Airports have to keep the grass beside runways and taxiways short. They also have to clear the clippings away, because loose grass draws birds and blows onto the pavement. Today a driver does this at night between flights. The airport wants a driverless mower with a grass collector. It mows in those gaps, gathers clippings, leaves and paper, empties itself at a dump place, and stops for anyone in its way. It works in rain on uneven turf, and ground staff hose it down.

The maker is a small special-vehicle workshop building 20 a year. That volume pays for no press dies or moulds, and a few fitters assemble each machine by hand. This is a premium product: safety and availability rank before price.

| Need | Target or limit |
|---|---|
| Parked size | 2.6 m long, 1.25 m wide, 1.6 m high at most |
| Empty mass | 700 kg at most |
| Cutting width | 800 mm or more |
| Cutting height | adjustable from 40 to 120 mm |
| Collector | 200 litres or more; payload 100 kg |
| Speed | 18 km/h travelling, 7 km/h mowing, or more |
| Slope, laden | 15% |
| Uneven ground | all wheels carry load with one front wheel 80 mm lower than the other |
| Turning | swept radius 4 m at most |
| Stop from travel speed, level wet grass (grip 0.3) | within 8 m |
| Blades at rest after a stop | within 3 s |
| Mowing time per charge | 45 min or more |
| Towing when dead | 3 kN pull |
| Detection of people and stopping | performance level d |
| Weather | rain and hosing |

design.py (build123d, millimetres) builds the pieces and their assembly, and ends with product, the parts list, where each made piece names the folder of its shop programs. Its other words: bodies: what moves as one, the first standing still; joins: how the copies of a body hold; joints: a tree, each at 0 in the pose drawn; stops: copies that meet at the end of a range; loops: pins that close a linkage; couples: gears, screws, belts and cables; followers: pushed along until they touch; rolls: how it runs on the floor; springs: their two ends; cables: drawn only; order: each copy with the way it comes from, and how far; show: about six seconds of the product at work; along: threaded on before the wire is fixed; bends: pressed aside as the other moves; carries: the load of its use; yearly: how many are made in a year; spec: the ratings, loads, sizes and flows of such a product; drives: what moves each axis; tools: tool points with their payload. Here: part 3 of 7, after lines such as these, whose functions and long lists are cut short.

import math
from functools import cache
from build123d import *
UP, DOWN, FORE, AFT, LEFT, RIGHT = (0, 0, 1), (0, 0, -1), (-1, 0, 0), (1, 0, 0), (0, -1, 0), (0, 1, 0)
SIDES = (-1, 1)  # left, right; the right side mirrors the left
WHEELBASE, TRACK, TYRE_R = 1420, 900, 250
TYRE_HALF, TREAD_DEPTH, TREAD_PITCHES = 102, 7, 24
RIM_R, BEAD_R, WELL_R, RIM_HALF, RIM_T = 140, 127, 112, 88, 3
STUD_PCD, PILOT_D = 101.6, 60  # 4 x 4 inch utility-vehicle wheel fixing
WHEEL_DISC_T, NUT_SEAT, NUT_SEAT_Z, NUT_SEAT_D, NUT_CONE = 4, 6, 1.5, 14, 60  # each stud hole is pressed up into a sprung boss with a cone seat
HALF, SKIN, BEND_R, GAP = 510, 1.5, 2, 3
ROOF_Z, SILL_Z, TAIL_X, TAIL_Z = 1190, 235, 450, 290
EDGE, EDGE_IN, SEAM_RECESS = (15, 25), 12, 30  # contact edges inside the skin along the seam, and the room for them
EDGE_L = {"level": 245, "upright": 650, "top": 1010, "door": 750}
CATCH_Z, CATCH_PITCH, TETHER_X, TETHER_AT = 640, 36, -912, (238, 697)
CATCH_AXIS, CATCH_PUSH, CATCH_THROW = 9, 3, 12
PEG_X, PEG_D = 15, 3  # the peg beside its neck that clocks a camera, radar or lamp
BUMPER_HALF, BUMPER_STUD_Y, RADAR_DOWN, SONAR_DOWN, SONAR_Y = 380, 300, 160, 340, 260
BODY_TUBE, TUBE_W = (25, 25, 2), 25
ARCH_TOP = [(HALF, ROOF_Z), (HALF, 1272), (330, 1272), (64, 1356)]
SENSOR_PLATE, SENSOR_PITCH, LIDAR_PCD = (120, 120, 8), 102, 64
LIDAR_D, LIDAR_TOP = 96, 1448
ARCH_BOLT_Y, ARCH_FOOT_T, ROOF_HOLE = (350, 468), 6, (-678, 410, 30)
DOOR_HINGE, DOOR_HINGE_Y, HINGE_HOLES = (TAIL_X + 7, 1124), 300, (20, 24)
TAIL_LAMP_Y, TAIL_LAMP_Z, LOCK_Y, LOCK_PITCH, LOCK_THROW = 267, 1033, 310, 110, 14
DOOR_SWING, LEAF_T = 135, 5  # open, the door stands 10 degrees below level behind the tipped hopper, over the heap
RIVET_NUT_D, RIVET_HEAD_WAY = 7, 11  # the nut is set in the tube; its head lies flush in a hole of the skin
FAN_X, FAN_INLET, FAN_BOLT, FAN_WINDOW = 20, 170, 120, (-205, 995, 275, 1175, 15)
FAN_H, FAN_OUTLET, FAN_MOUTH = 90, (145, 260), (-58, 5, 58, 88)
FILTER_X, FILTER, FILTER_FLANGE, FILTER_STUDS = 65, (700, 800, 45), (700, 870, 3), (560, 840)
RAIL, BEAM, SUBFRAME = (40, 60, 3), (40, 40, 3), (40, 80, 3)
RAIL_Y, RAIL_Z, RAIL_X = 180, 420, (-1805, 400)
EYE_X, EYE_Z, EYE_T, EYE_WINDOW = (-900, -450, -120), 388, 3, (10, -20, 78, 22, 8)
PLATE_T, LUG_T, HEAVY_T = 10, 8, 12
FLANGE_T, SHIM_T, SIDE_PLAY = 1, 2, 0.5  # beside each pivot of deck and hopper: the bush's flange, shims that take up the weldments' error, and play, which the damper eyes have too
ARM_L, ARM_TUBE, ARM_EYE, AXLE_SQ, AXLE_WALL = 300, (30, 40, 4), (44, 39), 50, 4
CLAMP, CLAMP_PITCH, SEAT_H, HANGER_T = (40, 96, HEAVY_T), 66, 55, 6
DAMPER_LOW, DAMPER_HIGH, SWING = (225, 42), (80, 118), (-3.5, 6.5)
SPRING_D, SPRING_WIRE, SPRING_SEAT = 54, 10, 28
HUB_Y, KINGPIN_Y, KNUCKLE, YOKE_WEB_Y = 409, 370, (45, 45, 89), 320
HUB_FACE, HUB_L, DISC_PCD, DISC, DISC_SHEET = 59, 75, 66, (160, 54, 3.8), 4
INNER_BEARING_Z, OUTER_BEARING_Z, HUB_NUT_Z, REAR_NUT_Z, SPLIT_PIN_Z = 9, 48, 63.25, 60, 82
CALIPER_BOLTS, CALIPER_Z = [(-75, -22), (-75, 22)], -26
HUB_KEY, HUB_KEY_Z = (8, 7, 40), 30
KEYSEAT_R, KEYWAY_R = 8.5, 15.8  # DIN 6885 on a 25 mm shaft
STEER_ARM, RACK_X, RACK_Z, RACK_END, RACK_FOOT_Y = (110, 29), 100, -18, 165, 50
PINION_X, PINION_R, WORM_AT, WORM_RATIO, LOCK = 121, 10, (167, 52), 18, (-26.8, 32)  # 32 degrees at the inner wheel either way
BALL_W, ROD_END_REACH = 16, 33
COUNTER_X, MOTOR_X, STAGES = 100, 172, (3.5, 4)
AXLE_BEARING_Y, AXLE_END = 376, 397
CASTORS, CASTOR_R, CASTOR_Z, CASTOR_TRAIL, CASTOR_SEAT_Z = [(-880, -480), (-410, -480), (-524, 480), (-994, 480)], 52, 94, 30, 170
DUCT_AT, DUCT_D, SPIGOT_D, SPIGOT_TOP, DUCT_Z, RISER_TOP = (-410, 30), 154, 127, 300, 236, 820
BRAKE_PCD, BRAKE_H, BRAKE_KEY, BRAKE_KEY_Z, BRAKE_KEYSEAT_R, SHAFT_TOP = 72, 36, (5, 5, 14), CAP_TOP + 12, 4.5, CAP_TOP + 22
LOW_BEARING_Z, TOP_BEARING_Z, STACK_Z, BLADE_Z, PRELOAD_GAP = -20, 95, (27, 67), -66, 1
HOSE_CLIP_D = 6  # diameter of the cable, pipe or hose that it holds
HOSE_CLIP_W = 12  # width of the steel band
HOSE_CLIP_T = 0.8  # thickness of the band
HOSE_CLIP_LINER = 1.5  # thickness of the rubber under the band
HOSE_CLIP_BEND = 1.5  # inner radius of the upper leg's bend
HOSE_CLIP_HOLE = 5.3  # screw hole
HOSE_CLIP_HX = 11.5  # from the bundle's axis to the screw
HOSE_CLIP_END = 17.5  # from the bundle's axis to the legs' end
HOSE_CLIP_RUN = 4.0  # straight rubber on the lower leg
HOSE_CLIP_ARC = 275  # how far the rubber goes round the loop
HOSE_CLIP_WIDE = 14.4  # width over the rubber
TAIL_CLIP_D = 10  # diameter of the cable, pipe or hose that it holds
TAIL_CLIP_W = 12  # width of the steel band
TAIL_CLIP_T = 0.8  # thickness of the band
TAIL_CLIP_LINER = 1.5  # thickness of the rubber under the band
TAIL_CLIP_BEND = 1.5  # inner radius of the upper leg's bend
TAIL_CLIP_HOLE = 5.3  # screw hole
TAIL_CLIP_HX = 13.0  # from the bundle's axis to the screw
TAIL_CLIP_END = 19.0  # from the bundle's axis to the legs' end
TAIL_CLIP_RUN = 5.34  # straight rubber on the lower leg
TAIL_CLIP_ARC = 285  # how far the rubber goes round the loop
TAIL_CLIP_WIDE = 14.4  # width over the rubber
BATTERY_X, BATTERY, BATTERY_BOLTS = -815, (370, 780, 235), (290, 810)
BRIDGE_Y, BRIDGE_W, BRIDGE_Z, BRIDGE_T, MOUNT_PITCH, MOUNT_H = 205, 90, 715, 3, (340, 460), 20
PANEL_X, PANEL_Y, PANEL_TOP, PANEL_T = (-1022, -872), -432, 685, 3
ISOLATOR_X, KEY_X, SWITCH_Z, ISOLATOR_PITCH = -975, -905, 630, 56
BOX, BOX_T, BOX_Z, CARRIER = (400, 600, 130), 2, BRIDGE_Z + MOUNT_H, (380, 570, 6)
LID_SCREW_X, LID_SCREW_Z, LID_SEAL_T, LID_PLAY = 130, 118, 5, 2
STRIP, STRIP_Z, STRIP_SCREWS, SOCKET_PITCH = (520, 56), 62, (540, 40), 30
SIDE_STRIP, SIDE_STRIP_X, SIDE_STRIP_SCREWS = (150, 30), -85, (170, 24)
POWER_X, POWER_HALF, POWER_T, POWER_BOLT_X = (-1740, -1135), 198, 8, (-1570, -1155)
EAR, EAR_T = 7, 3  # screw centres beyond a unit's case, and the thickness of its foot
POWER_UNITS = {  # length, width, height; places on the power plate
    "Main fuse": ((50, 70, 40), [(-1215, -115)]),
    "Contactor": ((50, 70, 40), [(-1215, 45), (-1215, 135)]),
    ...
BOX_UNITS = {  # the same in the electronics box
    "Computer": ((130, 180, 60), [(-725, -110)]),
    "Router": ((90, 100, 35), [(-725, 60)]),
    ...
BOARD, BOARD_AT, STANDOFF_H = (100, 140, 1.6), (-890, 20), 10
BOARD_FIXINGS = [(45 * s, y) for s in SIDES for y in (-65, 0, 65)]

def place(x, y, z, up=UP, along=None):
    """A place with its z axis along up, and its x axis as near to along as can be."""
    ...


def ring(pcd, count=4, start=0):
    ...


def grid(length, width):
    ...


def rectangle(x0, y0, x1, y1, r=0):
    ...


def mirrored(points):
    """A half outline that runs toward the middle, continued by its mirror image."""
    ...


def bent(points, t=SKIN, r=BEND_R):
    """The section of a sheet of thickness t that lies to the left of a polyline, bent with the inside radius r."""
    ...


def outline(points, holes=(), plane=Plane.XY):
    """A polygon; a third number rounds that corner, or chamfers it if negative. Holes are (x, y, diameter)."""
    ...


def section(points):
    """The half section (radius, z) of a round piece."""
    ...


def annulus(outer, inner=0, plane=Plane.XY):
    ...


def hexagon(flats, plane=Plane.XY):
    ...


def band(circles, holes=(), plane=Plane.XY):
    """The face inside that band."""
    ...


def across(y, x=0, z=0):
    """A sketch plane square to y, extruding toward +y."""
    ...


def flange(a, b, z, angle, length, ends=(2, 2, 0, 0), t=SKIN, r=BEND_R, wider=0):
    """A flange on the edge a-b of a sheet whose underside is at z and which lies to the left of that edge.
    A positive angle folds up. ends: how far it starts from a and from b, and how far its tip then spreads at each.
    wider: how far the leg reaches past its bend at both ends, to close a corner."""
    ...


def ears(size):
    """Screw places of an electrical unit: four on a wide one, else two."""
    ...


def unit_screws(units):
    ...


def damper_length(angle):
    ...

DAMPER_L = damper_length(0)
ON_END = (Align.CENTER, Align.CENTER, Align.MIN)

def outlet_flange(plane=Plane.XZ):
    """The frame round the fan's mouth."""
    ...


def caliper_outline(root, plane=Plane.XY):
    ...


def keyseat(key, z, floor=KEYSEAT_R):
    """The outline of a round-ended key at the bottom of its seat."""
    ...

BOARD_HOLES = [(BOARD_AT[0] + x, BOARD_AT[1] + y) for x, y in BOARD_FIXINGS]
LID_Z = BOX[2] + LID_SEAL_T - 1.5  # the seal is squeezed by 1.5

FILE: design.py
def make_power_plate():
    holes = [*((x, s * RAIL_Y, 9) for x in POWER_BOLT_X for s in SIDES), *((*p, 5) for p in unit_screws(POWER_UNITS))]
    with BuildPart() as part:
        extrude(outline(rectangle(POWER_X[0], -POWER_HALF, POWER_X[1], POWER_HALF, 10), holes), POWER_T)
    return part.part


def make_carrier_plate():
    length, width, t = CARRIER
    holes = [*((BATTERY_X + x, y, 6.6) for x, y in grid(*MOUNT_PITCH)), *((*p, 4) for p in unit_screws(BOX_UNITS)), *((*p, 3) for p in BOARD_HOLES)]
    with BuildPart() as part:
        extrude(outline(rectangle(BATTERY_X - length / 2, -width / 2, BATTERY_X + length / 2, width / 2, 8), holes), t)
    return part.part


def make_electronics_box():
    """The four corners are TIG-welded shut and dressed; the beads are left out."""
    length, width, height = BOX
    back = BOX_T + BEND_R
    corners = [p[:2] for p in rectangle(back - length / 2, back - width / 2, length / 2 - back, width / 2 - back)]
    with BuildPart() as part:
        extrude(outline(corners, [(*p, 6.6) for p in grid(*MOUNT_PITCH)]), BOX_T)
        for a, b in zip(corners, [*corners[1:], corners[0]]):
            add(flange(a, b, 0, 90, height - back, (1, 1, 0, 0), BOX_T, wider=BEND_R + 0.8))
        front, side = Plane((-length / 2, 0, STRIP_Z), RIGHT, AFT), Plane((SIDE_STRIP_X, width / 2, STRIP_Z), AFT, LEFT)
        for wall, (x, y), screws in ((front, STRIP, STRIP_SCREWS), (side, SIDE_STRIP, SIDE_STRIP_SCREWS)):
            extrude(outline(rectangle(-x / 2, -y / 2, x / 2, y / 2, 4), plane=wall), BOX_T, mode=Mode.SUBTRACT)
            with Locations(*[wall.location * Pos(*p) for p in grid(*screws)]):
                Hole(2.25, 5)
        with Locations(*[place(x, y, LID_SCREW_Z, RIGHT) for x, y in grid(2 * LID_SCREW_X, width)]):
            Hole(3.2, 5)
    return part.part


def make_box_lid():
    length, width = BOX[0] / 2 + LID_PLAY - BEND_R, BOX[1] / 2 + LID_PLAY - BEND_R
    corners = [p[:2] for p in rectangle(-length, -width, length, width)]
    with BuildPart() as part:
        extrude(outline(corners, plane=Plane.XY.offset(LID_Z)), BOX_T)
        for a, b in zip(corners, [*corners[1:], corners[0]]):
            add(flange(a, b, LID_Z, -90, 24, (1, 1, 0, 0), BOX_T))
        with Locations(*[place(x, y, LID_SCREW_Z, RIGHT) for x, y in grid(2 * LID_SCREW_X, BOX[1])]):
            Hole(2.75, 5)
    return part.part


def make_lid_seal():
    length, width = BOX[0] / 2, BOX[1] / 2
    with BuildPart() as part:
        extrude(outline(rectangle(-length, -width, length, width, 1)), LID_SEAL_T)
        extrude(outline(rectangle(12 - length, 12 - width, length - 12, width - 12, 3)), LID_SEAL_T, mode=Mode.SUBTRACT)
    return part.part


def make_control_board():
    length, width, t = BOARD
    with BuildPart() as part:
        extrude(outline(rectangle(-length / 2, -width / 2, length / 2, width / 2), [(*p, 3.2) for p in BOARD_FIXINGS]), t)
    return part.part


# ---------------------------------------------------------------- standard parts
CAP_HEADS = {3: (5.5, 2.5), 4: (7, 3), 5: (8.5, 4), 6: (10, 5), 8: (13, 6), 10: (16, 8), 12: (18, 10)}  # diameter, key
HEX_HEADS = {5: (8, 3.5), 6: (10, 4), 8: (13, 5.3), 10: (16, 6.4), 12: (18, 7.5), 16: (24, 10)}  # flats, height
LOCK_NUTS = {5: (4.7, 6.2), 6: (5.2, 7), 8: (6.8, 9.2), 10: (8.4, 11.4), 12: (10.8, 14.4), 16: (14.8, 19.6)}  # hexagon, overall
SHOULDER_SCREWS = {6: (10, 4.5, 5, 9.5), 10: (16, 7, 8, 13), 12: (18, 9, 10, 16), 20: (30, 14, 16, 27)}  # head diameter and height, thread and its length


def shank(d, length):
    return [(0, -length), (d / 2, -length, -min(0.12 * d, 0.6)), (d / 2, 0)]


def make_cap_screw(d, length):
    head, key = CAP_HEADS[d]
    with BuildPart() as part:
        revolve(section([*shank(d, length), (head / 2, 0), (head / 2, d, -0.08 * d), (0, d)]))
        extrude(hexagon(key, Plane.XY.offset(d)), -0.55 * d, mode=Mode.SUBTRACT)
    return part.part


def make_button_screw(d, length):
    with BuildPart() as part:
        revolve(section([*shank(d, length), (0.95 * d, 0), (0.95 * d, 0.1 * d), (0.7 * d, 0.38 * d), (0.4 * d, 0.55 * d), (0, 0.55 * d)]))
        extrude(hexagon(0.6 * d, Plane.XY.offset(0.55 * d)), -0.35 * d, mode=Mode.SUBTRACT)
    return part.part


def make_hex_bolt(d, length):
    with BuildPart() as part:
        revolve(section([*shank(d, length), (0, 0)]))
        extrude(hexagon(HEX_HEADS[d][0]), HEX_HEADS[d][1])
    return part.part


def make_stud(d, length):
    with BuildPart() as part:
        revolve(section([*shank(d, length), (0, 0)]))
    return part.part


def make_shoulder_screw(d, length):
    head, height, thread, run = SHOULDER_SCREWS[d]
    with BuildPart() as part:
        revolve(section([(0, -length - run), (thread / 2, -length - run, -0.6), (thread / 2, -length), (d / 2 - 0.02, -length), (d / 2 - 0.02, 0), (head / 2, 0), (head / 2, height, -0.6), (0, height)]))
        extrude(hexagon(d / 2, Plane.XY.offset(height)), -0.6 * height, mode=Mode.SUBTRACT)
    return part.part


def make_nut(d, height):
    with BuildPart() as part:
        extrude(hexagon(HEX_HEADS[d][0]), height)
        Hole(d / 2)
    return part.part


def make_lock_nut(d):
    with BuildPart() as part:
        extrude(hexagon(HEX_HEADS[d][0]), LOCK_NUTS[d][0])
        extrude(annulus(0.9 * HEX_HEADS[d][0]), LOCK_NUTS[d][1])
        Hole(d / 2)
    return part.part


def make_castle_nut():
    with BuildPart() as part:
        extrude(hexagon(24), 13)
        extrude(annulus(22), 19)
        Hole(8)
        with Locations(*[Pos(0, 0, 13) * Rot(Z=60 * k) for k in range(3)]):
            Box(4.5, 30, 10, align=ON_END, mode=Mode.SUBTRACT)
    return part.part


def make_split_pin():
    """Its legs are bent apart behind the nut's crown; drawn flat."""
    with BuildPart() as part:
        extrude(annulus(3.7, 0, across(-12)), 24.5)
        with Locations((0, -14.7)):
            Cylinder(3.7, 3.7)
            Hole(1.8)
        for s in SIDES:
            extrude(outline(bent([(0, 11.5), (0, 14.5), (s * 8, 15.5)][::-s], 1.6, 0.5)), 1.4, both=True)
    return part.part


def make_clinch_nut():
    with BuildPart() as part:
        revolve(section([(2.5, -0.9), (3.2, -0.9), (3.2, 0), (4.35, 0), (4.35, 2), (2.5, 2)]))
    return part.part


def make_rivet_nut():
    """Drawn before it is set."""
    body = RIVET_NUT_D / 2 - 0.05
    with BuildPart() as part:
        revolve(section([(2.5, -12), (body, -12, -0.4), (body, 0), (5, 0), (5, SKIN), (2.8, SKIN), (2.8, -5.5), (2.5, -5.5)]))
    return part.part


def make_thumb_screw():
    with BuildPart() as part:
        revolve(section([*shank(5, 10), (5, 0), (5, 7.5), (10, 7.5, -0.4), (10, 11.5, -0.4), (0, 11.5)]))
    return part.part


def make_clinch_stud():
    with BuildPart() as part:
        revolve(section([(0, 0), (3, 0), (3, 20, -0.6), (0, 20)]))
    return part.part


def make_wing_nut():
    with BuildPart() as part:
        revolve(section([(0, 0), (6, 0), (4.8, 7.8), (0, 7.8)]))
        extrude(outline(mirrored([(4, 1), (15, 9, 3), (15, 15.6, 3), (9, 15.6, 2), (4, 7)]), plane=Plane.XZ), 1.2, both=True)
        Hole(3)
    return part.part


def make_grommet():
    """z = 0 on the roof."""
    hole, bore, rim, lip, barb = ROOF_HOLE[2] / 2, 12, 18.5, 2.2, 1
    with BuildPart() as part:
        revolve(section([(bore, lip, 0.5), (rim, lip, 0.8), (rim, 0), (hole, 0), (hole, -SKIN), (hole + barb, -SKIN), (hole - barb, -SKIN - 2 * lip), (bore, -SKIN - 2 * lip, 0.5)]))
    return part.part


def make_edge_trim():
    """Lines the window of a cable eye."""
    x0, y0, x1, y1, r = EYE_WINDOW
    window = lambda out: outline(rectangle(x0 - out, y0 - out, x1 + out, y1 + out, r + out))
    with BuildPart() as part:
        extrude(window(3), EYE_T / 2 + 1, both=True)
        extrude(window(4), EYE_T / 2, both=True, mode=Mode.SUBTRACT)
        extrude(window(0), EYE_T / 2, both=True)
        extrude(window(-1), EYE_T, both=True, mode=Mode.SUBTRACT)
    return part.part


def make_hose_clip_band():
    r, b = HOSE_CLIP_D / 2 + HOSE_CLIP_LINER + HOSE_CLIP_T / 2, HOSE_CLIP_BEND + HOSE_CLIP_T / 2  # to the middle of the band: the loop, the upper leg's bend
    zl, zu = r + HOSE_CLIP_T / 2, 1.5 * HOSE_CLIP_T + 0.2
    fall = math.asin((zl - zu - b) / (r + b))
    xb = (r + b) * math.cos(fall)
    deg = math.degrees(fall)
    with BuildPart() as band:
        with BuildLine(Plane.XZ) as path:
            Line((HOSE_CLIP_END, HOSE_CLIP_T / 2), (0, HOSE_CLIP_T / 2))
            CenterArc((0, zl), r, -90, -270 - deg)
            CenterArc((xb, zu + b), b, 180 - deg, 90 + deg)
            Line((xb, zu), (HOSE_CLIP_END, zu))
        with BuildSketch(Plane(origin=(HOSE_CLIP_END, 0, HOSE_CLIP_T / 2), x_dir=(0, 1, 0), z_dir=(-1, 0, 0))):
            Rectangle(HOSE_CLIP_W, HOSE_CLIP_T)
        sweep(path=path.line)
        with Locations((HOSE_CLIP_HX, 0)):
            Cylinder(HOSE_CLIP_HOLE / 2, 10, mode=Mode.SUBTRACT)
        fillet(band.edges().filter_by(Axis.Z).group_by(Axis.X)[-1], 0.4 * HOSE_CLIP_W)  # the legs' rounded ends
    return band.part


def make_hose_clip_liner():
    r = HOSE_CLIP_D / 2 + HOSE_CLIP_LINER  # the band's inside
    zl = r + HOSE_CLIP_T
    with BuildPart() as liner:
        with BuildSketch(Plane.YZ) as channel:  # a channel that grips the band's edges
            with Locations((0, (HOSE_CLIP_T + HOSE_CLIP_LINER - 0.8) / 2)):
                Rectangle(HOSE_CLIP_WIDE, HOSE_CLIP_T + HOSE_CLIP_LINER + 0.8)
            with Locations((0, HOSE_CLIP_T / 2)):
                Rectangle(HOSE_CLIP_W + 0.1, HOSE_CLIP_T + 0.1, mode=Mode.SUBTRACT)
            with Locations((0, -0.5)):
                Rectangle(HOSE_CLIP_W - 4, 1.2, mode=Mode.SUBTRACT)
        extrude(amount=HOSE_CLIP_RUN)
        revolve(channel.sketch, axis=Axis((0, 0, zl), (0, 1, 0)), revolution_arc=HOSE_CLIP_ARC)
        split(bisect_by=Plane.XY)  # the screw presses the lips flat on the face below
    return liner.part


def make_tail_clip_band():
    r, b = TAIL_CLIP_D / 2 + TAIL_CLIP_LINER + TAIL_CLIP_T / 2, TAIL_CLIP_BEND + TAIL_CLIP_T / 2  # to the middle of the band: the loop, the upper leg's bend
    zl, zu = r + TAIL_CLIP_T / 2, 1.5 * TAIL_CLIP_T + 0.2
    fall = math.asin((zl - zu - b) / (r + b))
    xb = (r + b) * math.cos(fall)
    deg = math.degrees(fall)
    with BuildPart() as band:
        with BuildLine(Plane.XZ) as path:
            Line((TAIL_CLIP_END, TAIL_CLIP_T / 2), (0, TAIL_CLIP_T / 2))
            CenterArc((0, zl), r, -90, -270 - deg)
            CenterArc((xb, zu + b), b, 180 - deg, 90 + deg)
            Line((xb, zu), (TAIL_CLIP_END, zu))
        with BuildSketch(Plane(origin=(TAIL_CLIP_END, 0, TAIL_CLIP_T / 2), x_dir=(0, 1, 0), z_dir=(-1, 0, 0))):
            Rectangle(TAIL_CLIP_W, TAIL_CLIP_T)
        sweep(path=path.line)
        with Locations((TAIL_CLIP_HX, 0)):
            Cylinder(TAIL_CLIP_HOLE / 2, 10, mode=Mode.SUBTRACT)
        fillet(band.edges().filter_by(Axis.Z).group_by(Axis.X)[-1], 0.4 * TAIL_CLIP_W)  # the legs' rounded ends
    return band.part


def make_tail_clip_liner():
    r = TAIL_CLIP_D / 2 + TAIL_CLIP_LINER  # the band's inside
    zl = r + TAIL_CLIP_T
    with BuildPart() as liner:
        with BuildSketch(Plane.YZ) as channel:  # a channel that grips the band's edges
            with Locations((0, (TAIL_CLIP_T + TAIL_CLIP_LINER - 0.8) / 2)):
                Rectangle(TAIL_CLIP_WIDE, TAIL_CLIP_T + TAIL_CLIP_LINER + 0.8)
            with Locations((0, TAIL_CLIP_T / 2)):
                Rectangle(TAIL_CLIP_W + 0.1, TAIL_CLIP_T + 0.1, mode=Mode.SUBTRACT)
            with Locations((0, -0.5)):
                Rectangle(TAIL_CLIP_W - 4, 1.2, mode=Mode.SUBTRACT)
        extrude(amount=TAIL_CLIP_RUN)
        revolve(channel.sketch, axis=Axis((0, 0, zl), (0, 1, 0)), revolution_arc=TAIL_CLIP_ARC)
        split(bisect_by=Plane.XY)  # the screw presses the lips flat on the face below
    return liner.part


def make_cuff_clamp():
    """Drawn tight, 1 mm into the sponge."""
    r = DUCT_D / 2 + 2
    worm = Plane((0, -r - 5.3, 0), RIGHT, FORE)
    with BuildPart() as part:
        extrude(annulus(2 * r + 1.4, 2 * r), 4.5, both=True)
        extrude(outline(rectangle(-5, -6, 5, 6, 3), plane=worm), 9, both=True)
        extrude(hexagon(7, worm), 15)
    return part.part


def make_ring(bore, outside, width):
    """Washers, plain bushes and bearings that are drawn as one ring."""
    with BuildPart() as part:
        extrude(annulus(outside, bore), width)
    return part.part


def make_flanged_bush():
    with BuildPart() as part:
        revolve(section([(6.02, FLANGE_T), (10, FLANGE_T), (10, 0), (7.03, 0), (7.03, -8, -0.3), (6.02, -8)]))
    return part.part


def make_key(key, z, floor=KEYSEAT_R):
    with BuildPart() as part:
        extrude(keyseat(key, z, floor), key[1])
    return part.part


def raceway(radius, width):
    """The row of balls, drawn as a ridge that keeps a bearing's rings together."""
    return [(radius, 0), (radius, width / 2 - 4), (radius + 3, width / 2 - 1), (radius + 3, width / 2 + 1), (radius, width / 2 + 4), (radius, width)]


def make_inner_ring(bore, race, width):
    with BuildPart() as part:
        revolve(section([(bore / 2, 0), *raceway(race / 2, width), (bore / 2, width)]))
    return part.part


def make_outer_ring(race, outside, width):
    with BuildPart() as part:
        revolve(section([(outside / 2, 0), *raceway(race / 2 + 0.05, width), (outside / 2, width)]))
    return part.part


def make_bearing_cup(outside, width, race):
    """Outer ring of a taper roller bearing, its back on z = 0."""
    with BuildPart() as part:
        revolve(section([(race, 0), (outside / 2, 0, -0.5), (outside / 2, width), (race + width / 4, width)]))
    return part.part


def make_bearing_cone(bore, width, race):
    """Inner ring with its rollers, its back on z = width."""
    with BuildPart() as part:
        revolve(section([(bore / 2, 1.25), (race + 0.29, 1.25), (race + 3.04, 12.25), (bore / 2 + 6, 14), (bore / 2 + 6, width), (bore / 2, width, -1)]))
    return part.part


def make_shaft_seal(shaft, bore):
    lip, rim = shaft / 2, bore / 2 + 0.1
    with BuildPart() as part:
        revolve(section([(lip, 0), (rim, 0), (rim, 7), (rim - 1.5, 7), (rim - 1.5, 1.5), (lip + 2.5, 1.5), (lip + 2.5, 6), (lip, 6)]))
    return part.part


def make_hub_cap():
    with BuildPart() as part:
        revolve(section([(20, -8), (24, -8, -1), (24, 0), (28, 0), (28, 2), (24, 2), (22, 17, 8), (0, 17), (0, 14), (19, 14, 5), (20, 2)]))
    return part.part


def make_rod_end():
    with BuildPart() as part:
        extrude(annulus(32, 0, Plane.XZ), 6, both=True)
        revolve(section([(0, -54), (6, -54, -0.6), (6, -12), (0, -12)]))
        Sphere(11.14, mode=Mode.SUBTRACT)
    return part.part


def make_rod_end_ball():
    with BuildPart() as part:
        Sphere(11.11)
        extrude(annulus(30, 12), BALL_W / 2, both=True, mode=Mode.INTERSECT)
    return part.part


def make_box_mount():
    with BuildPart() as part:
        revolve(section([*shank(6, 18), (12.5, 0), (12.5, MOUNT_H), (3, MOUNT_H), (3, MOUNT_H - 8), (0, MOUNT_H - 8)]))
    return part.part


def make_standoff():
    with BuildPart() as part:
        extrude(hexagon(5.5), STANDOFF_H)
        extrude(annulus(3), -5)
        with Locations((0, 0, STANDOFF_H)):
            Hole(1.5, 7)
    return part.part


# ---------------------------------------------------------------- wheels and brakes, drawn like the hubs
WHEEL_MID = TRACK / 2 - HUB_Y


def make_tyre():
    side = [(BEAD_R, RIM_HALF - 24), (BEAD_R, RIM_HALF - RIM_T - 6, 4), (RIM_R + 1, RIM_HALF - RIM_T - 6), (RIM_R + 6, RIM_HALF + 4, 8), (190, TYRE_HALF + 2, 90), (TYRE_R, TYRE_HALF - 8, 30)]
    half = [(TYRE_R - 22, TYRE_HALF - 26), (190, TYRE_HALF - 5), (BEAD_R + 22, RIM_HALF - 6), *side]
    with BuildPart() as part:
        revolve(section([*((r, WHEEL_MID + z, *f) for r, z, *f in half), *((r, WHEEL_MID - z, *f) for r, z, *f in half[::-1])]))
        grooves = []
        for s in SIDES:  # chevron turf tread, the two halves out of step
            with BuildPart(mode=Mode.PRIVATE) as groove:
                extrude(outline([(-16, 6 * s), (0, 6 * s), (26, 58 * s), (10, 110 * s), (-8, 110 * s), (10, 58 * s)], plane=Plane.YZ.offset(TYRE_R - 40)), 50)
                extrude(outline([(0, 0), (TYRE_R - TREAD_DEPTH, 0), (TYRE_R - TREAD_DEPTH, 74 * s), (TYRE_R - 36, 112 * s), (0, 112 * s)], plane=Plane.XZ), 40, both=True, mode=Mode.SUBTRACT)
            grooves += [Pos(0, 0, WHEEL_MID) * Rot(Z=(k + 0.3 + s / 4) * 360 / TREAD_PITCHES) * groove.part for k in range(TREAD_PITCHES)]
        add(grooves, mode=Mode.SUBTRACT)
    return part.part


def cone_radius(z):
    """Of a wheel nut's seat, so far from the hub's face."""
    return NUT_SEAT_D / 2 + (z - NUT_SEAT_Z) * math.tan(math.radians(NUT_CONE / 2))


def make_wheel_nut():
    """z = 0 on the hub's face."""
    collar = NUT_SEAT + 2.5
    with BuildPart() as part:
        revolve(section([(0, NUT_SEAT_Z), (NUT_SEAT_D / 2, NUT_SEAT_Z), (cone_radius(collar), collar), (cone_radius(collar), 10), (9, 10), (9, 27, 6), (0, 27)]))
        extrude(hexagon(19, Plane.XY.offset(10)), 10)
        Cylinder(6, 23, align=ON_END, mode=Mode.SUBTRACT)
    return part.part


def make_rim():
    half = [(RIM_R, RIM_HALF), (RIM_R, RIM_HALF - RIM_T - 6), (BEAD_R, RIM_HALF - RIM_T - 6), (BEAD_R, 50), (WELL_R, 36)]
    lining = [(RIM_R - RIM_T, RIM_HALF), (RIM_R - RIM_T, RIM_HALF - 6, 2), (BEAD_R - RIM_T, RIM_HALF - 6, 5), (BEAD_R - RIM_T, 51, 8), (WELL_R - RIM_T, 37, 6)]
    side = lambda points, s: [(r, WHEEL_MID + s * z, *f) for r, z, *f in points]
    face, seat = HUB_FACE + WHEEL_DISC_T, 2 * cone_radius(NUT_SEAT)
    with BuildPart() as part:
        revolve(section([*side(half, 1), *side(half, -1)[::-1], *side(lining, -1), *side(lining, 1)[::-1]]))
        revolve(section([(PILOT_D / 2 + 0.1, HUB_FACE), (72, HUB_FACE), (84, face + 4), (WELL_R - 1, face), (WELL_R - 1, face + 4), (83, face + 8.5, 8), (71, face, 8), (PILOT_D / 2 + 0.1, face)]))
        with Locations(*[(*p, face) for p in ring(STUD_PCD)]):
            Cone(15, 12, NUT_SEAT - WHEEL_DISC_T, align=ON_END)
        with Locations(*[(*p, HUB_FACE) for p in ring(STUD_PCD)]):
            Cone(11, 9, 1, align=ON_END, mode=Mode.SUBTRACT)
        with Locations(*[(*p, HUB_FACE + NUT_SEAT) for p in ring(STUD_PCD)]):
            CounterSinkHole(NUT_SEAT_D / 2, seat / 2, NUT_SEAT, NUT_CONE)
        with Locations(*ring(200, 1, 225)):
            Hole(4, 80)
    return part.part


def make_valve():
    with BuildPart() as part:
        revolve(section([(0, HUB_FACE + 4), (4, HUB_FACE + 4), (4, HUB_FACE + 11), (7, HUB_FACE + 11), (4, HUB_FACE + 22), (4, HUB_FACE + 34, -1), (0, HUB_FACE + 34)]))
    return part.part


CALIPER_PORT = (-72, 42, -14)


def make_caliper():
    with BuildPart() as part:
        extrude(outline([(-50, -30, 6), (-50, 30, 6), (-88, 36, 8), (-100, 0, 60), (-88, -36, 8)], plane=Plane.XY.offset(CALIPER_Z)), 44)
        extrude(annulus(DISC[0] + 4, 0, Plane.XY.offset(0.3)), -DISC[2] - 0.6, mode=Mode.SUBTRACT)
        extrude(annulus(9, 0, across(0, CALIPER_PORT[0], CALIPER_PORT[2])), CALIPER_PORT[1], both=True)
        with Locations(*[(*p, CALIPER_Z) for p in CALIPER_BOLTS]):
            Cylinder(4, 16, align=ON_END, mode=Mode.SUBTRACT)
    return part.part


# ---------------------------------------------------------------- coil-over damper, z from the lower eye
PISTON_Z, BUMP_STROKE, BUFFER_Z = (55, 65), 19, (103, DAMPER_L - SPRING_SEAT - 14)
DAMPER_TOP, STOP_SLEEVE_R = 100, 8


def damper_eye(z, width):
    """Its sleeve floats between two plates that are welded to a tube of this width; the play takes up the tube's scatter and the powder coat."""
    with BuildPart() as part:
        extrude(annulus(26, 0, across(0, 0, z)), 11, both=True)
        extrude(annulus(17, 0, across(0, 0, z)), width / 2 - SIDE_PLAY, both=True)
        extrude(annulus(10.1, 0, across(0, 0, z)), width, both=True, mode=Mode.SUBTRACT)
    return part.part

def make_damper_body():
    low, high = PISTON_Z[0] - BUMP_STROKE, PISTON_Z[1] + damper_length(SWING[1]) - DAMPER_L
    with BuildPart() as part:
        revolve(section([(0, 10), (9, 10), (9, SPRING_SEAT - 6), (28, SPRING_SEAT - 6), (28, SPRING_SEAT), (16, SPRING_SEAT), (16, DAMPER_TOP, -2), (5.03, DAMPER_TOP), (5.03, high), (12, high), (12, low), (0, low)]))
        add(damper_eye(0, ARM_TUBE[0]))
    return part.part


def make_damper_rod():
    """Its steel sleeve, inside the bump rubber, ends the wheel's rise."""
    seat, sleeve = DAMPER_L - SPRING_SEAT, DAMPER_TOP + DAMPER_L - damper_length(SWING[0])
    with BuildPart() as part:
        revolve(section([(0, PISTON_Z[0]), (11.96, PISTON_Z[0]), (11.96, PISTON_Z[1]), (5, PISTON_Z[1]), (5, sleeve), (STOP_SLEEVE_R, sleeve), (STOP_SLEEVE_R, seat - 14), (16, seat - 8), (16, seat), (28, seat), (28, seat + 6), (9, seat + 6), (9, DAMPER_L - 10), (0, DAMPER_L - 10)]))
        add(damper_eye(DAMPER_L, RAIL[0]))
    return part.part


def make_bump_rubber():
    """Meets the damper's body after 6 mm of the wheel's rise, and cushions the rest of it."""
    low, high = BUFFER_Z
    with BuildPart() as part:
        revolve(section([(STOP_SLEEVE_R, low), (13, low, 2), (15.5, low + 9), (15.5, high), (STOP_SLEEVE_R, high)]))
    return part.part


def make_coil_spring(wire=SPRING_WIRE, coils=7):
    length, radius = DAMPER_L - 2 * SPRING_SEAT, (SPRING_D - wire) / 2
    with BuildPart() as part:
        with BuildLine() as path:
            Helix(length / coils, length, radius)
        sweep(annulus(wire, 0, Plane(path.line @ 0, z_dir=path.line % 0)), path.line, is_frenet=True)
        Box(2 * SPRING_D, 2 * SPRING_D, length, align=ON_END, mode=Mode.INTERSECT)  # ground ends
    return part.part


# ---------------------------------------------------------------- transaxle, about the middle of the rear axle
def about_y(points, x=0, z=0):
    """A round part whose half section is (radius, y), on an axis across the vehicle."""
    with BuildPart() as part:
        revolve(outline([(x + r, y, *f) for r, y, *f in points], plane=Plane.XY.offset(z)), Axis((x, 0, z), RIGHT))
    return part.part


def stepped(*steps):
    """The half section of a shaft: (radius, from, to) for each step."""
    return [(0, steps[0][1]), *(p for r, a, b in steps for p in ((r, a), (r, b))), (0, steps[-1][2])]


def make_axle_case():
    with BuildPart() as part:
        extrude(band([(0, 0, 92), (MOTOR_X, 0, 55)], plane=Plane.XZ), 45, both=True)
        add(about_y(stepped((33, -AXLE_END, -360), (24, -360, 360), (33, 360, AXLE_END))))
        for s in SIDES:
            with Locations((0, s * RAIL_Y, 0)):
                Box(AXLE_SQ, CLAMP[0] + 2, SEAT_H)
                with Locations(*[(0, k * (CLAMP[0] / 2 + 3)) for k in SIDES]):
                    Box(AXLE_SQ + 10, 5, SEAT_H)  # cheeks that locate the arm sideways
            extrude(caliper_outline(10, across(s * (HUB_Y + CALIPER_Z - LUG_T / 2))), LUG_T / 2, both=True)
        with Locations((-30, 0, 88)):
            Cylinder(6, 20)  # breather
        extrude(band([(0, 0, 86), (MOTOR_X, 0, 49)], plane=Plane.XZ), 34, both=True, mode=Mode.SUBTRACT)
        add(about_y(stepped((27.5, -AXLE_END, -AXLE_BEARING_Y), (18, -AXLE_BEARING_Y, -42.2), (19.04, -42.2, 42.2), (18, 42.2, AXLE_BEARING_Y), (27.5, AXLE_BEARING_Y, AXLE_END))), mode=Mode.SUBTRACT)
        add(about_y(stepped((8.54, -41.2, 41.2)), COUNTER_X), mode=Mode.SUBTRACT)
        add(about_y(stepped((8.54, -41.2, 46)), MOTOR_X), mode=Mode.SUBTRACT)
    return part.part


def make_half_shaft():
    """Drawn like the hubs, with its side gear."""
    steps = [(22, 9, 21.8), (12, 21.8, AXLE_BEARING_Y - 8), (17, AXLE_BEARING_Y - 8, AXLE_BEARING_Y), (15, AXLE_BEARING_Y, HUB_Y), (12.5, HUB_Y, HUB_Y + REAR_NUT_Z - 2), (8, HUB_Y + REAR_NUT_Z - 2, HUB_Y + 87)]
    with BuildPart() as part:
        revolve(section(stepped(*[(r, a - HUB_Y, b - HUB_Y) for r, a, b in steps])))
        extrude(keyseat(HUB_KEY, HUB_KEY_Z), 10, mode=Mode.SUBTRACT)
    return part.part


def make_differential():
    wheel = COUNTER_X * STAGES[1] / (STAGES[1] + 1)
    with BuildPart() as part:
        add(about_y(stepped((19, -42, -33), (40, -33, -28), (wheel, -28, -8), (40, -8, 33), (19, 33, 42))))
        add(about_y(stepped((12.04, -43, -22), (33, -22, 22), (12.04, 22, 43))), mode=Mode.SUBTRACT)
        Cylinder(6, 72)
        with Locations((0, 0, 27), (0, 0, -27)):
            Cylinder(14, 9)  # planet pinions
    return part.part


def make_countershaft():
    pinion, wheel = COUNTER_X / (STAGES[1] + 1) - 0.2, (MOTOR_X - COUNTER_X) * STAGES[0] / (STAGES[0] + 1)
    return about_y(stepped((8.5, -41, -30), (pinion, -30, -6), (12, -6, 10), (wheel, 10, 28), (8.5, 28, 41)), COUNTER_X)


def make_traction_rotor():
    pinion = (MOTOR_X - COUNTER_X) / (STAGES[0] + 1) - 0.2
    return about_y(stepped((8.5, -41, 8), (pinion, 8, 33.8), (8.5, 33.8, 85), (44, 85, 205), (8.5, 205, 252), (54, 252, 260), (8.5, 260, 295)), MOTOR_X)


def make_traction_stator():
    return about_y([(45, 85), (49, 85), (49, 66, 5), (65, 66, 5), (65, 85), (69, 85), (69, 205), (65, 205), (65, 224, 5), (49, 224, 5), (49, 205), (45, 205)], MOTOR_X)


MOTOR_SOCKETS = [(MOTOR_X - 42, y, 88) for y in (198, 213, 228, 183)]  # three phases; encoder and thermistor
PARKING_SOCKET = (MOTOR_X - 74, 270, 0)  # coil, lever contact and safety encoder


def make_motor_shell():
    with BuildPart() as part:
        add(about_y([(8.54, 45), (75, 45, -4), (75, 245, -4), (8.54, 245), (8.54, 233), (69, 233), (69, 57), (8.54, 57)], MOTOR_X))
        with Locations((MOTOR_X, 205, 86)):
            Box(64, 66, 30)
        for x, y, z in MOTOR_SOCKETS:
            extrude(annulus(13, 0, Plane((x, y, z), RIGHT, AFT)), 12)
    return part.part


def make_parking_brake():
    """Its lever, under the tail, latches the brake off for towing, and opens a contact as it does; drawn as one with it."""
    with BuildPart() as part:
        add(about_y([(56, 245), (64, 245), (64, 284, -2), (30, 284), (30, 302, -3), (0, 302), (0, 295.2), (8.6, 295.2), (8.6, 260.2), (56, 260.2)], MOTOR_X))
        extrude(annulus(10, 0, Plane((MOTOR_X + 55, 274, 0), RIGHT, AFT)), 70)
        with Locations((MOTOR_X + 125, 274)):
            Sphere(12)
        with Locations((MOTOR_X + 68, 272, 16)):
            Box(22, 16, 18)  # the lever's switch
        extrude(annulus(13, 0, Plane(PARKING_SOCKET, RIGHT, AFT)), 12)
    return part.part


# ---------------------------------------------------------------- steering unit, about the middle of the front axle
STEER_SOCKETS = [(WORM_AT[0] + 48, y, WORM_AT[1]) for y in (135, 90)]  # supply, CAN


def make_rack_housing():
    with BuildPart() as part:
        add(about_y(stepped((20, -68, 68)), RACK_X, RACK_Z))
        with Locations(*[((AXLE_SQ / 2 + RACK_X) / 2, s * RACK_FOOT_Y, -6) for s in SIDES]):
            Box(RACK_X - AXLE_SQ / 2, 28, 36)
        with Locations((PINION_X, 0, -38)):
            Cylinder(22, 70, align=ON_END)
        with Locations((PINION_X, 0, WORM_AT[1])):
            Cylinder(46, 42)
        with Locations((PINION_X, 0, WORM_AT[1] + 26)):
            Cylinder(20, 12)  # absolute angle sensor
        add(about_y(stepped((19, -45, 50)), *WORM_AT))
        add(about_y(stepped((11.04, -70, 70)), RACK_X, RACK_Z), mode=Mode.SUBTRACT)
        add(about_y(stepped((6.04, -38.2, -25), (11, -25, 25), (6.04, 25, 51)), *WORM_AT), mode=Mode.SUBTRACT)
        with Locations((PINION_X, 0, -33.2)):
            Cylinder(PINION_R - 0.06, 100.4, align=ON_END, mode=Mode.SUBTRACT)
        with Locations((PINION_X, 0, WORM_AT[1])):
            Cylinder(38, 18, mode=Mode.SUBTRACT)
        with Locations(*[place(AXLE_SQ / 2, s * RACK_FOOT_Y, 0, AFT) for s in SIDES]):
            Cylinder(4, 20, align=ON_END, mode=Mode.SUBTRACT)
    return part.part


def make_rack():
    with BuildPart() as part:
        add(about_y(stepped((11, -RACK_END, RACK_END)), RACK_X, RACK_Z))
        with Locations(*[(RACK_X, s * RACK_END, RACK_Z - 1) for s in SIDES]):
            Cylinder(14, 22)
        with Locations(*[(RACK_X, s * RACK_END, -BALL_W / 2) for s in SIDES]):
            Cylinder(18, 10, align=ON_END, mode=Mode.SUBTRACT)
            Hole(6)
    return part.part


def make_gaiter():
    folds = [(20 - 4 * (k % 2), 68 + 3 * k) for k in range(7)]
    return about_y([*folds, (13, 90), (11.05, 90), (11.05, 87), (13, 68)])


def make_steering_pinion():
    with BuildPart() as part:
        with Locations((PINION_X, 0, -33)):
            Cylinder(PINION_R - 0.1, 100, align=ON_END)
        with Locations((PINION_X, 0, WORM_AT[1])):
            Cylinder(36, 16)
    return part.part


def make_steering_worm():
    return about_y(stepped((6, -38, -22), (9.8, -22, 22), (6, 22, 70), (20, 70, 150), (6, 150, 170)), *WORM_AT)


def make_steering_motor():
    with BuildPart() as part:
        add(about_y([(6.04, 50), (38, 50, -3), (38, 180, -3), (0, 180), (0, 170.2), (6.04, 170.2), (6.04, 155), (20.6, 155), (20.6, 65), (6.04, 65)], *WORM_AT))
        for socket in STEER_SOCKETS:
            extrude(annulus(16, 0, Plane(socket, RIGHT, FORE)), 14)
    return part.part


# ---------------------------------------------------------------- linear actuators, z from the base pin
ACTUATOR_SOCKET = (-46, -34, 45)


def actuator_fork(z, reach):
    """A slotted eye about a pin at z; its root lies at z + reach."""
    with BuildPart() as part:
        extrude(outline([(-14, z + reach), (-14, z - math.copysign(14, reach), 13), (14, z - math.copysign(14, reach), 13), (14, z + reach)], [(0, z, 12.2)], Plane.XZ), 14, both=True)
        with Locations((0, 0, z)):
            Box(30, LUG_T + 0.4, 42, mode=Mode.SUBTRACT)
    return part.part


def make_actuator_case(closed, stroke):
    with BuildPart() as part:
        extrude(band([(0, 0, 26), (-46, 0, 26)], plane=Plane.XY.offset(26)), 40)
        revolve(section([(0, 60), (19, 60), (19, closed - 30, -2), (12.54, closed - 30), (12.54, 90 + stroke), (16, 90 + stroke), (16, 70), (0, 70)]))
        with Locations((-46, 0, 66)):
            Cylinder(23, 92, align=ON_END)
        extrude(annulus(12, 0, across(ACTUATOR_SOCKET[1], ACTUATOR_SOCKET[0], ACTUATOR_SOCKET[2])), 12)
        add(actuator_fork(0, 27))
    return part.part


def make_actuator_rod(closed, length):
    nut = 70 + length - closed
    with BuildPart() as part:
        revolve(section(stepped((15.96, nut, nut + 20), (12.5, nut + 20, length - 26))))
        add(actuator_fork(length, -27))
    return part.part


# ---------------------------------------------------------------- castor, z = 0 under its arm
CASTOR_AXLE = (CASTOR_TRAIL, CASTOR_Z - CASTOR_SEAT_Z)


def make_castor_stem():
    with BuildPart() as part:
        revolve(section([(0, 30), (6, 30, -0.6), (6, 0), (20, 0), (20, -12, -2), (8.04, -12), (8.04, -8), (13, -8), (13, -3), (0, -3)]))
    return part.part


def make_castor_fork():
    x, z = CASTOR_AXLE
    with BuildPart() as part:
        revolve(section(stepped((24, -18, -12.1), (8, -12.1, -7.9), (12.9, -7.9, -3.1))))
        extrude(outline([(-14, -13), (-14, -24), (x - 12, z - 14, 10), (x + 16, z - 14, 12), (x + 14, z + 20), (18, -13)], plane=Plane.XZ.offset(-18.5)), -5)
        add(about_y(stepped((9, -20, -14.2), (6, -14.2, 14.2), (9, 14.2, 20)), x, z))
    return part.part


def make_castor_hub():
    with BuildPart() as part:
        revolve(section([(6.04, -14), (13, -14), (15, -6), (31, -6), (34, -17), (37, -17), (37, 17), (34, 17), (31, 6), (15, 6), (13, 14), (6.04, 14)]))
    return part.part


def make_castor_tyre():
    with BuildPart() as part:
        revolve(section([(37, -18), (CASTOR_R, -18, 9), (CASTOR_R, 18, 9), (37, 18)]))
    return part.part


def make_duct_cuff():
    r, lip = DUCT_D / 2, SPIGOT_D / 2 + 0.3
    with BuildPart() as part:
        revolve(section([(lip, -8), (r + 3, -8, 2), (r + 3, 25), (r - 1.6, 25), (r - 1.6, 0), (lip, 0)]))  # stretched over the duct
    return part.part


# ---------------------------------------------------------------- spindle motor, fan and filter
def make_blade_stator():
    low, high = STACK_Z
    with BuildPart() as part:
        revolve(section([(33, low), (36, low), (36, low - 11, 4), (50, low - 11, 4), (50, low), (54.98, low), (54.98, high), (50, high), (50, high + 11, 4), (36, high + 11, 4), (36, high), (33, high)]))
    return part.part


GLAND_L, BRAKE_SOCKET = 24, (-53, 0, 22)


def make_motor_gland():
    """The stator's own lead runs through it, and is plugged in at the controller."""
    with BuildPart() as part:
        revolve(section([*shank(20, 9), (11.5, 0), (11.5, GLAND_L, 4), (0, GLAND_L)]))
        extrude(hexagon(24), 5)
        Hole(6.1)
    return part.part


def make_spindle_brake():
    """Springs press its armature on the rotor whenever the coil has no current; z = 0 on the spindle's cap."""
    with BuildPart() as part:
        revolve(section([(13, 0), (43.5, 0), (43.5, BRAKE_H, -1), (0, BRAKE_H), (0, 26), (13, 26), (13, 10.2), (31, 10.2), (31, 3.8), (13, 3.8)]))
        extrude(annulus(10, 0, Plane(BRAKE_SOCKET, RIGHT, AFT)), 12)
        with Locations(*ring(BRAKE_PCD, 3)):
            Hole(2.25)
    return part.part


def make_brake_rotor():
    with BuildPart() as part:
        revolve(section([(7.51, 2, -0.5), (12.5, 2), (12.5, 4), (30, 4), (30, 10), (12.5, 10), (12.5, 22), (7.51, 22)]))
        extrude(outline(rectangle(0, -BRAKE_KEY[0] / 2, 9.8, BRAKE_KEY[0] / 2)), BRAKE_H, mode=Mode.SUBTRACT)  # DIN 6885 keyway
    return part.part


FAN_SOCKET = (85, 0, 130)


def make_fan_housing():
    scroll = lambda d: [(-172 + d, -190 + d, 165 - d), (205 - d, -190 + d, 185 - d), (205 - d, 260 + d), (85 + d, 260 + d), (85 + d, 167 - d), (-172 + d, 167 - d, 160 - d)]
    with BuildPart() as part:
        extrude(outline(scroll(0)), FAN_H)
        extrude(outline(scroll(2), plane=Plane.XY.offset(2)), FAN_H - 4, mode=Mode.SUBTRACT)
        with Locations(*grid(2 * FAN_BOLT, 2 * FAN_BOLT)):
            Cylinder(10, 24, align=ON_END)
            Cylinder(4, 20, align=ON_END, mode=Mode.SUBTRACT)
        Hole(12)
        Cylinder(FAN_INLET / 2, 6, mode=Mode.SUBTRACT)
        with Locations((FAN_OUTLET[0], FAN_OUTLET[1] - 7, FAN_H / 2)), GridLocations(9, 0, 12, 1):
            Box(1.5, 6, FAN_H)  # finger guard
        extrude(outlet_flange(Plane((*FAN_OUTLET, 0), AFT, LEFT)), 3)
    return part.part


def make_fan_motor():
    with BuildPart() as part:
        revolve(section([(10.04, FAN_H), (75, FAN_H), (75, 165, -5), (0, 165), (0, 160.2), (10.04, 160.2), (10.04, 150.2), (40.6, 150.2), (40.6, 101.8), (10.04, 101.8)]))
        extrude(annulus(16, 0, Plane(FAN_SOCKET, RIGHT, FORE)), 14)
    return part.part


def make_impeller():
    with BuildPart() as part:
        revolve(section(stepped((20, 55, 78), (150, 78, 81), (10, 81, 102), (40, 102, 150), (10, 150, 160))))
        revolve(section([(FAN_INLET / 2, 4), (FAN_INLET / 2 + 2, 4), (FAN_INLET / 2 + 2, 22, 8), (150, 22), (150, 24), (FAN_INLET / 2, 24, 10)]))
        for k in range(8):
            extrude(Rot(Z=45 * k) * outline(bent([(98, 0), (112, -45), (108, -98)], 2, 60), plane=Plane.XY.offset(23)), 56)
    return part.part


def make_filter():
    """A coarse screen of 0.5 m2, through which the air rises at 0.9 m/s, slower than clippings fall; its mesh is drawn as a sheet."""
    length, width, height = FILTER
    x, y = length / 2 - 15, width / 2 - 15
    with BuildPart() as part:
        extrude(outline(rectangle(-FILTER_FLANGE[0] / 2, -FILTER_FLANGE[1] / 2, FILTER_FLANGE[0] / 2, FILTER_FLANGE[1] / 2, 10), [(*p, 8.5) for p in grid(*FILTER_STUDS)]), -FILTER_FLANGE[2])
        extrude(outline(rectangle(-length / 2, -width / 2, length / 2, width / 2, 10)), -height)
        extrude(outline(rectangle(-x, -y, x, y, 5)), 1 - height, mode=Mode.SUBTRACT)  # the air gathers here on its way to the fan
    return part.part


# ---------------------------------------------------------------- door hinges, bolts and catches
def hinge_leaf(s):
    """One leaf about the pin, which lies along y: s = 1 points up, -1 down."""
    back = TAIL_X - DOOR_HINGE[0]
    with BuildPart() as part:
        extrude(outline(rectangle(-35, s * 7.5, 35, s * 42, 3), [(k * HINGE_HOLES[0], s * HINGE_HOLES[1], 5.5) for k in SIDES], Plane.YZ.offset(back)), LEAF_T)
    return part.part


def make_fixed_leaf():
    face = TAIL_X + LEAF_T - DOOR_HINGE[0]
    horn = [tuple(Vector(*p).rotate(Axis.Z, DOOR_SWING))[:2] for p in ((face, 0), (face, -14), (face + 4, -14))]  # stops the door
    with BuildPart() as part:
        add(hinge_leaf(1))
        for s in SIDES:
            extrude(annulus(13, 0, across(s * 22)), 9.8, both=True)
            extrude(outline([(-7, 0), *horn, (face, 9), (-7, 9)], plane=Plane.XZ.offset(s * 22)), 9.8, both=True)
        extrude(annulus(6, 0, Plane.XZ), 14, both=True)
    return part.part


def make_door_leaf():
    with BuildPart() as part:
        add(hinge_leaf(-1))
        extrude(annulus(13, 6.1, Plane.XZ), 12, both=True)
        extrude(outline(rectangle(-7, -9, LEAF_T - 7, -3), plane=Plane.XZ), 12, both=True)
    return part.part


LOCK_SOCKET = (-20, 30, -15)


def make_lock_case():
    with BuildPart() as part:
        extrude(outline(rectangle(-12, -75, 12, 75, 3)), -30)
        extrude(annulus(10, 0, Plane(LOCK_SOCKET, RIGHT, AFT)), 9)
        revolve(section(stepped((7.04, -13 - LOCK_THROW, -9), (4.04, -9, 1))), mode=Mode.SUBTRACT)
        with Locations(*[(0, s * LOCK_PITCH / 2) for s in SIDES]):
            Hole(2.5, 14)
    return part.part


def make_lock_bolt():
    with BuildPart() as part:
        revolve(section([(0, -13), (7, -13), (7, -9), (4, -9), (4, 33), (1.5, 38), (0, 38)]))
    return part.part


PLUNGER = Pos(0, -TUBE_W / 2, CATCH_AXIS) * Rot(X=-90)  # from the hatch's inner face inward
COLLAR_Z = (21, 24)


def make_hatch_catch():
    front, back = CATCH_PUSH + 3 - TUBE_W / 2, 20
    with BuildPart() as part:
        extrude(outline(rectangle(-25, front, 25, back, 1), [(s * CATCH_PITCH / 2, 0, 3.8) for s in SIDES]), 14)
        extrude(outline(rectangle(-10, front, 10, back, 1)), 2 * CATCH_AXIS)
        with Locations(PLUNGER):
            Cylinder(5.1, COLLAR_Z[0], align=ON_END, mode=Mode.SUBTRACT)
        with Locations(PLUNGER * Pos(0, 0, COLLAR_Z[0] - CATCH_THROW)):
            Cylinder(6.6, COLLAR_Z[1] - COLLAR_Z[0] + CATCH_THROW + CATCH_PUSH, align=ON_END, mode=Mode.SUBTRACT)
    return part.part


def make_catch_plunger():
    """Its tip is the magnet that holds the hatch."""
    with BuildPart() as part:
        revolve(section(stepped((5, 0, COLLAR_Z[0]), (6.5, *COLLAR_Z))))
    return part.part


def make_catch_screw():
    with BuildPart() as part:
        revolve(section([*shank(3.5, 19), (3.5, 0), (3.5, 2.5, 1.5), (0, 2.5)]))
    return part.part


# ---------------------------------------------------------------- sensors and lamps: z = 0 on the panel, a threaded neck behind it
NECK = 16


def clocked_neck(d):
    with BuildPart() as part:
        add(make_stud(d, NECK))
        with Locations((PEG_X, 0, -SKIN)):
            Cylinder(PEG_D / 2, SKIN, align=ON_END)
    return part.part


def make_marker_lamp():
    with BuildPart() as part:
        with BuildSketch():
            SlotOverall(100, 40)
        extrude(amount=18)
        fillet(part.edges().group_by(Axis.Z)[-1], 13)
        add(clocked_neck(12))
    return part.part


def make_tail_lamp():
    with BuildPart() as part:
        extrude(outline(rectangle(-50, -13, 50, 13, 8)), 18)
        fillet(part.edges().group_by(Axis.Z)[-1], 4)
        with Locations((0, 0, 18)):
            Cylinder(6, 4)
        add(clocked_neck(12))
    return part.part


def make_side_camera():
    with BuildPart() as part:
        revolve(section([(0, 0), (19, 0), (19, 8), (17, 8), (17, 32, 15), (0, 32)]))
        add(clocked_neck(12))
    return part.part


def make_nose_camera():
    with BuildPart() as part:
        extrude(outline([(-28, 0), (22, 0), (24, 58, 4), (14, 72), (-32, 49)], plane=Plane.XZ), 26, both=True)
        add(clocked_neck(12))
    return part.part


def make_sunshade():
    with BuildPart() as part:
        extrude(outline([(-32, 49), (68, 99), (66, 103), (-34, 53)], plane=Plane.XZ), 32, both=True)
    return part.part


def make_stop_button():
    with BuildPart() as part:
        revolve(section([(0, -36), (6.5, -36), (6.5, -NECK), (8, -NECK), (8, 0), (11, 0), (11, 5), (7, 5), (7, 12), (15, 12), (15, 21, 5), (0, 23)]))
    return part.part


def make_radar():
    with BuildPart() as part:
        extrude(outline(rectangle(-35, -62, 35, 62, 10)), 22)
        chamfer(part.edges().group_by(Axis.Z)[-1], 3)
        add(clocked_neck(16))
    return part.part


def make_sonar():
    with BuildPart() as part:
        revolve(section([*shank(16, NECK), (13, 0), (13, 6, 3), (0, 6)]))
    return part.part


def make_bumper():
    with BuildPart() as part:
        extrude(outline([(-15, 0), (15, 0), (11, 34, 9), (-11, 34, 9)], plane=Plane.XZ), BUMPER_HALF, both=True)
        with Locations(*[(0, s * BUMPER_STUD_Y) for s in SIDES]):
            add(make_stud(12, NECK))
    return part.part


def make_contact_edge(length):
    """A hollow rubber profile on a self-adhesive aluminium carrier, along y."""
    half, height = EDGE[0] / 2, EDGE[1]
    with BuildPart() as part:
        extrude(outline(mirrored([(half, 0), (half, 9), (half - 2, height, 5)]), [(0, 16, 8)], Plane.XZ), length / 2, both=True)
    return part.part


def make_door_edge():
    """An anti-pinch strip along y; its foot sticks inside the door's side flange, which ends at x = 0, and its bulb runs 20 ahead."""
    with BuildPart() as part:
        extrude(outline([(-15, 0), (20, 0, 3), (20, 7, 3), (2, 7), (-2, 3), (-15, 3)], [(15, 3.5, 4)], Plane.XZ), EDGE_L["door"] / 2, both=True)
    return part.part


def make_hopper_switch():
    """Senses the hopper's front wall from 6 mm, and loses it in the first degree of tipping."""
    reach = SEAM_RECESS + GAP - 6
    with BuildPart() as part:
        revolve(section([*shank(16, NECK), (15, 0), (15, reach, -1), (0, reach)]))
    return part.part


def make_antenna():
    with BuildPart() as part:
        with BuildSketch(Plane.XZ):
            with BuildLine():
                Polyline((0, 42), *((r, z) for r, z, *_ in shank(16, NECK)), (72, 0), (77, 6), (77, 11))
                TangentArc((0, 42), (77, 11), tangent=(1, 0))
            make_face()
        revolve()
    return part.part


def make_radio_antenna():
    with BuildPart() as part:
        revolve(section([*shank(16, NECK), (32, 0), (30, 15, 8), (0, 15)]))
    return part.part


def make_key_switch():
    with BuildPart() as part:
        revolve(section([*shank(16, NECK), (12, 0), (12, 8, -1), (0, 8)]))
        extrude(outline([(-4, 8), (4, 8), (11, 30, 6), (-11, 30, 6)], plane=Plane.XZ), 1.2, both=True)
    return part.part


ISOLATOR_POLES = [(-35, y, -PANEL_T - 18) for y in (-20, 20, 0)]  # in, out, fused tap


def make_isolator():
    """Its terminals lie shut in the case behind the panel; the handle takes a padlock."""
    with BuildPart() as part:
        extrude(outline(rectangle(-35, -35, 35, 35, 4), plane=Plane.XY.offset(-PANEL_T)), -36)
        revolve(section([(0, -PANEL_T), (20, -PANEL_T), (20, 10, -1), (0, 10)]))
        extrude(outline(rectangle(-6, -19, 6, 19, 3)), 32)
        with Locations(*[(s * ISOLATOR_PITCH / 2, 0, -PANEL_T) for s in SIDES]):
            Hole(2.5, 12)
    return part.part


def make_beacon():
    with BuildPart() as part:
        revolve(section([*shank(12, NECK), (44, 0), (44, 7), (38, 9), (35, 36, 16), (0, 36)]))
        with Locations((0, 0, 12)), PolarLocations(38, 12):
            Cylinder(3, 24, align=ON_END, mode=Mode.SUBTRACT)  # flutes of the lens
    return part.part


LIDAR_Z = ARCH_TOP[-1][1] + SENSOR_PLATE[2]
LIDAR_WINDOW = (14, LIDAR_TOP - LIDAR_Z - 8)


def make_lidar():
    low, high = LIDAR_WINDOW
    with BuildPart() as part:
        revolve(section([(0, -10), (7, -10), (7, 0), (LIDAR_D / 2 + 2, 0), (LIDAR_D / 2 + 2, low, -1), (36, low), (36, high), (LIDAR_D / 2, high), (LIDAR_D / 2, high + 8, 4), (0, high + 8)]))
        with Locations(*ring(LIDAR_PCD)):
            Cylinder(2.5, 10, align=ON_END, mode=Mode.SUBTRACT)
    return part.part


# ---------------------------------------------------------------- battery and electrical units
POLE_Y, POLE_Z, SOCKET_H, LUG_Z, SHROUD_R = (-135, 20, 100), 620, 10, 48, 10
UNITS = {**POWER_UNITS, **BOX_UNITS, "Junction box": ((80, 60, 40), []), "Fuse panel": ((100, 70, 35), [])}
SOCKETS = {  # keyed plugs on top of each unit
    "Contactor": [(-15, 0)],
    "Distribution block": [(10, y) for y in (-45, -20, 5, 30)],
    "Brake pump": [(-35, -50), (-35, -25), (10, -50), (35, -25), (-12, -20), (12, -20)],
    "Traction controller": [(50, 20), (50, 45), (50, 70), (15, 85), (-45, -90), (-45, 20), (15, -80), (-45, -10)],
    "Converter": [(30, 60), (0, 60), (-20, -10), (20, -5)],
    "Motor controller": [(40, 25), (40, -25), (-40, -25), (-40, 25), (0, 25), (0, -25)],
    "Computer": [(x, y) for x in (-45, 0) for y in (-65, -25, 25, 70)],
    "Router": [(x, y) for x in (-25, 0, 25) for y in (-30, 0, 30)][:7],
    "Ethernet switch": [(-25, -28), (0, 0), (25, -20), (25, 20)],
    "Safety relay": [(x, y) for x in (-40, -20, 0, 20, 40) for y in (-33, -11, 11, 33)],
    "Inertial unit": [(0, 0)],
    "Actuator driver": [(x, y) for x in (-25, 0, 25) for y in (-18, 18)],
    "Junction box": [(x, y) for y in (-15, 15) for x in (-30, -10, 10, 30)],
}


def unit(name, fins=0):
    """A cased unit on a foot with screw holes, with its plugs and cooling grooves."""
    size = length, width, height = UNITS[name][0]
    with BuildPart() as part:
        extrude(outline(rectangle(-length / 2 - EAR - 5, -width / 2, length / 2 + EAR + 5, width / 2, 3), [(*p, 4.5 if name in BOX_UNITS else 5.5) for p in ears(size)]), EAR_T)
        extrude(outline(rectangle(-length / 2, -width / 2, length / 2, width / 2, 4)), height)
        if fins:
            with Locations(*[(0, s * width / 2, height * (k + 1) / (fins + 1)) for s in SIDES for k in range(fins)]):
                Box(length - 16, 12, 4, mode=Mode.SUBTRACT)
        if name in SOCKETS:
            with Locations(*[(*p, height) for p in SOCKETS[name]]):
                Cylinder(7, SOCKET_H, align=ON_END)
    return part.part


def make_switchgear(name, poles=(-20, 20)):
    """Fuse holder, contactor or distribution block; each of its two terminal studs stands in a closed insulating shroud."""
    with BuildPart() as part:
        add(unit(name))
        with Locations(*[(0, y, UNITS[name][0][2]) for y in poles]):
            Cylinder(SHROUD_R, 22, align=ON_END)
    return part.part


def make_traction_controller():
    length = UNITS["Traction controller"][0][0]
    with BuildPart() as part:
        add(unit("Traction controller", 5))
        for y in (-75, 60):
            extrude(annulus(14, 0, Plane((length / 2, y, LUG_Z), RIGHT, AFT)), SOCKET_H)
    return part.part


def make_brake_pump():
    top = UNITS["Brake pump"][0][2]
    with BuildPart() as part:
        add(unit("Brake pump"))
        with Locations((-18, 28, top)):
            Cylinder(31, 85, align=ON_END)  # accumulator
        fillet(part.edges().group_by(Axis.Z)[-1], 24)
        with Locations((32, 30, top)):
            Box(32, 62, 55, align=ON_END)  # fluid reservoir
            Cylinder(14, 65, align=ON_END)
    return part.part


FUSE_SOCKETS = [(-UNITS["Fuse panel"][0][0] / 2 - SOCKET_H, y, 20) for y in (22, -22)]  # feed, branches


def make_fuse_panel():
    length, width, height = UNITS["Fuse panel"][0]
    with BuildPart() as part:
        add(unit("Fuse panel"))
        extrude(outline(rectangle(5 - length / 2, 5 - width / 2, length / 2 - 5, width / 2 - 5, 4)), height + 8)  # snap-on cover over the blade fuses
        for spot in FUSE_SOCKETS:
            extrude(annulus(18, 0, Plane(spot, RIGHT, AFT)), SOCKET_H)
    return part.part
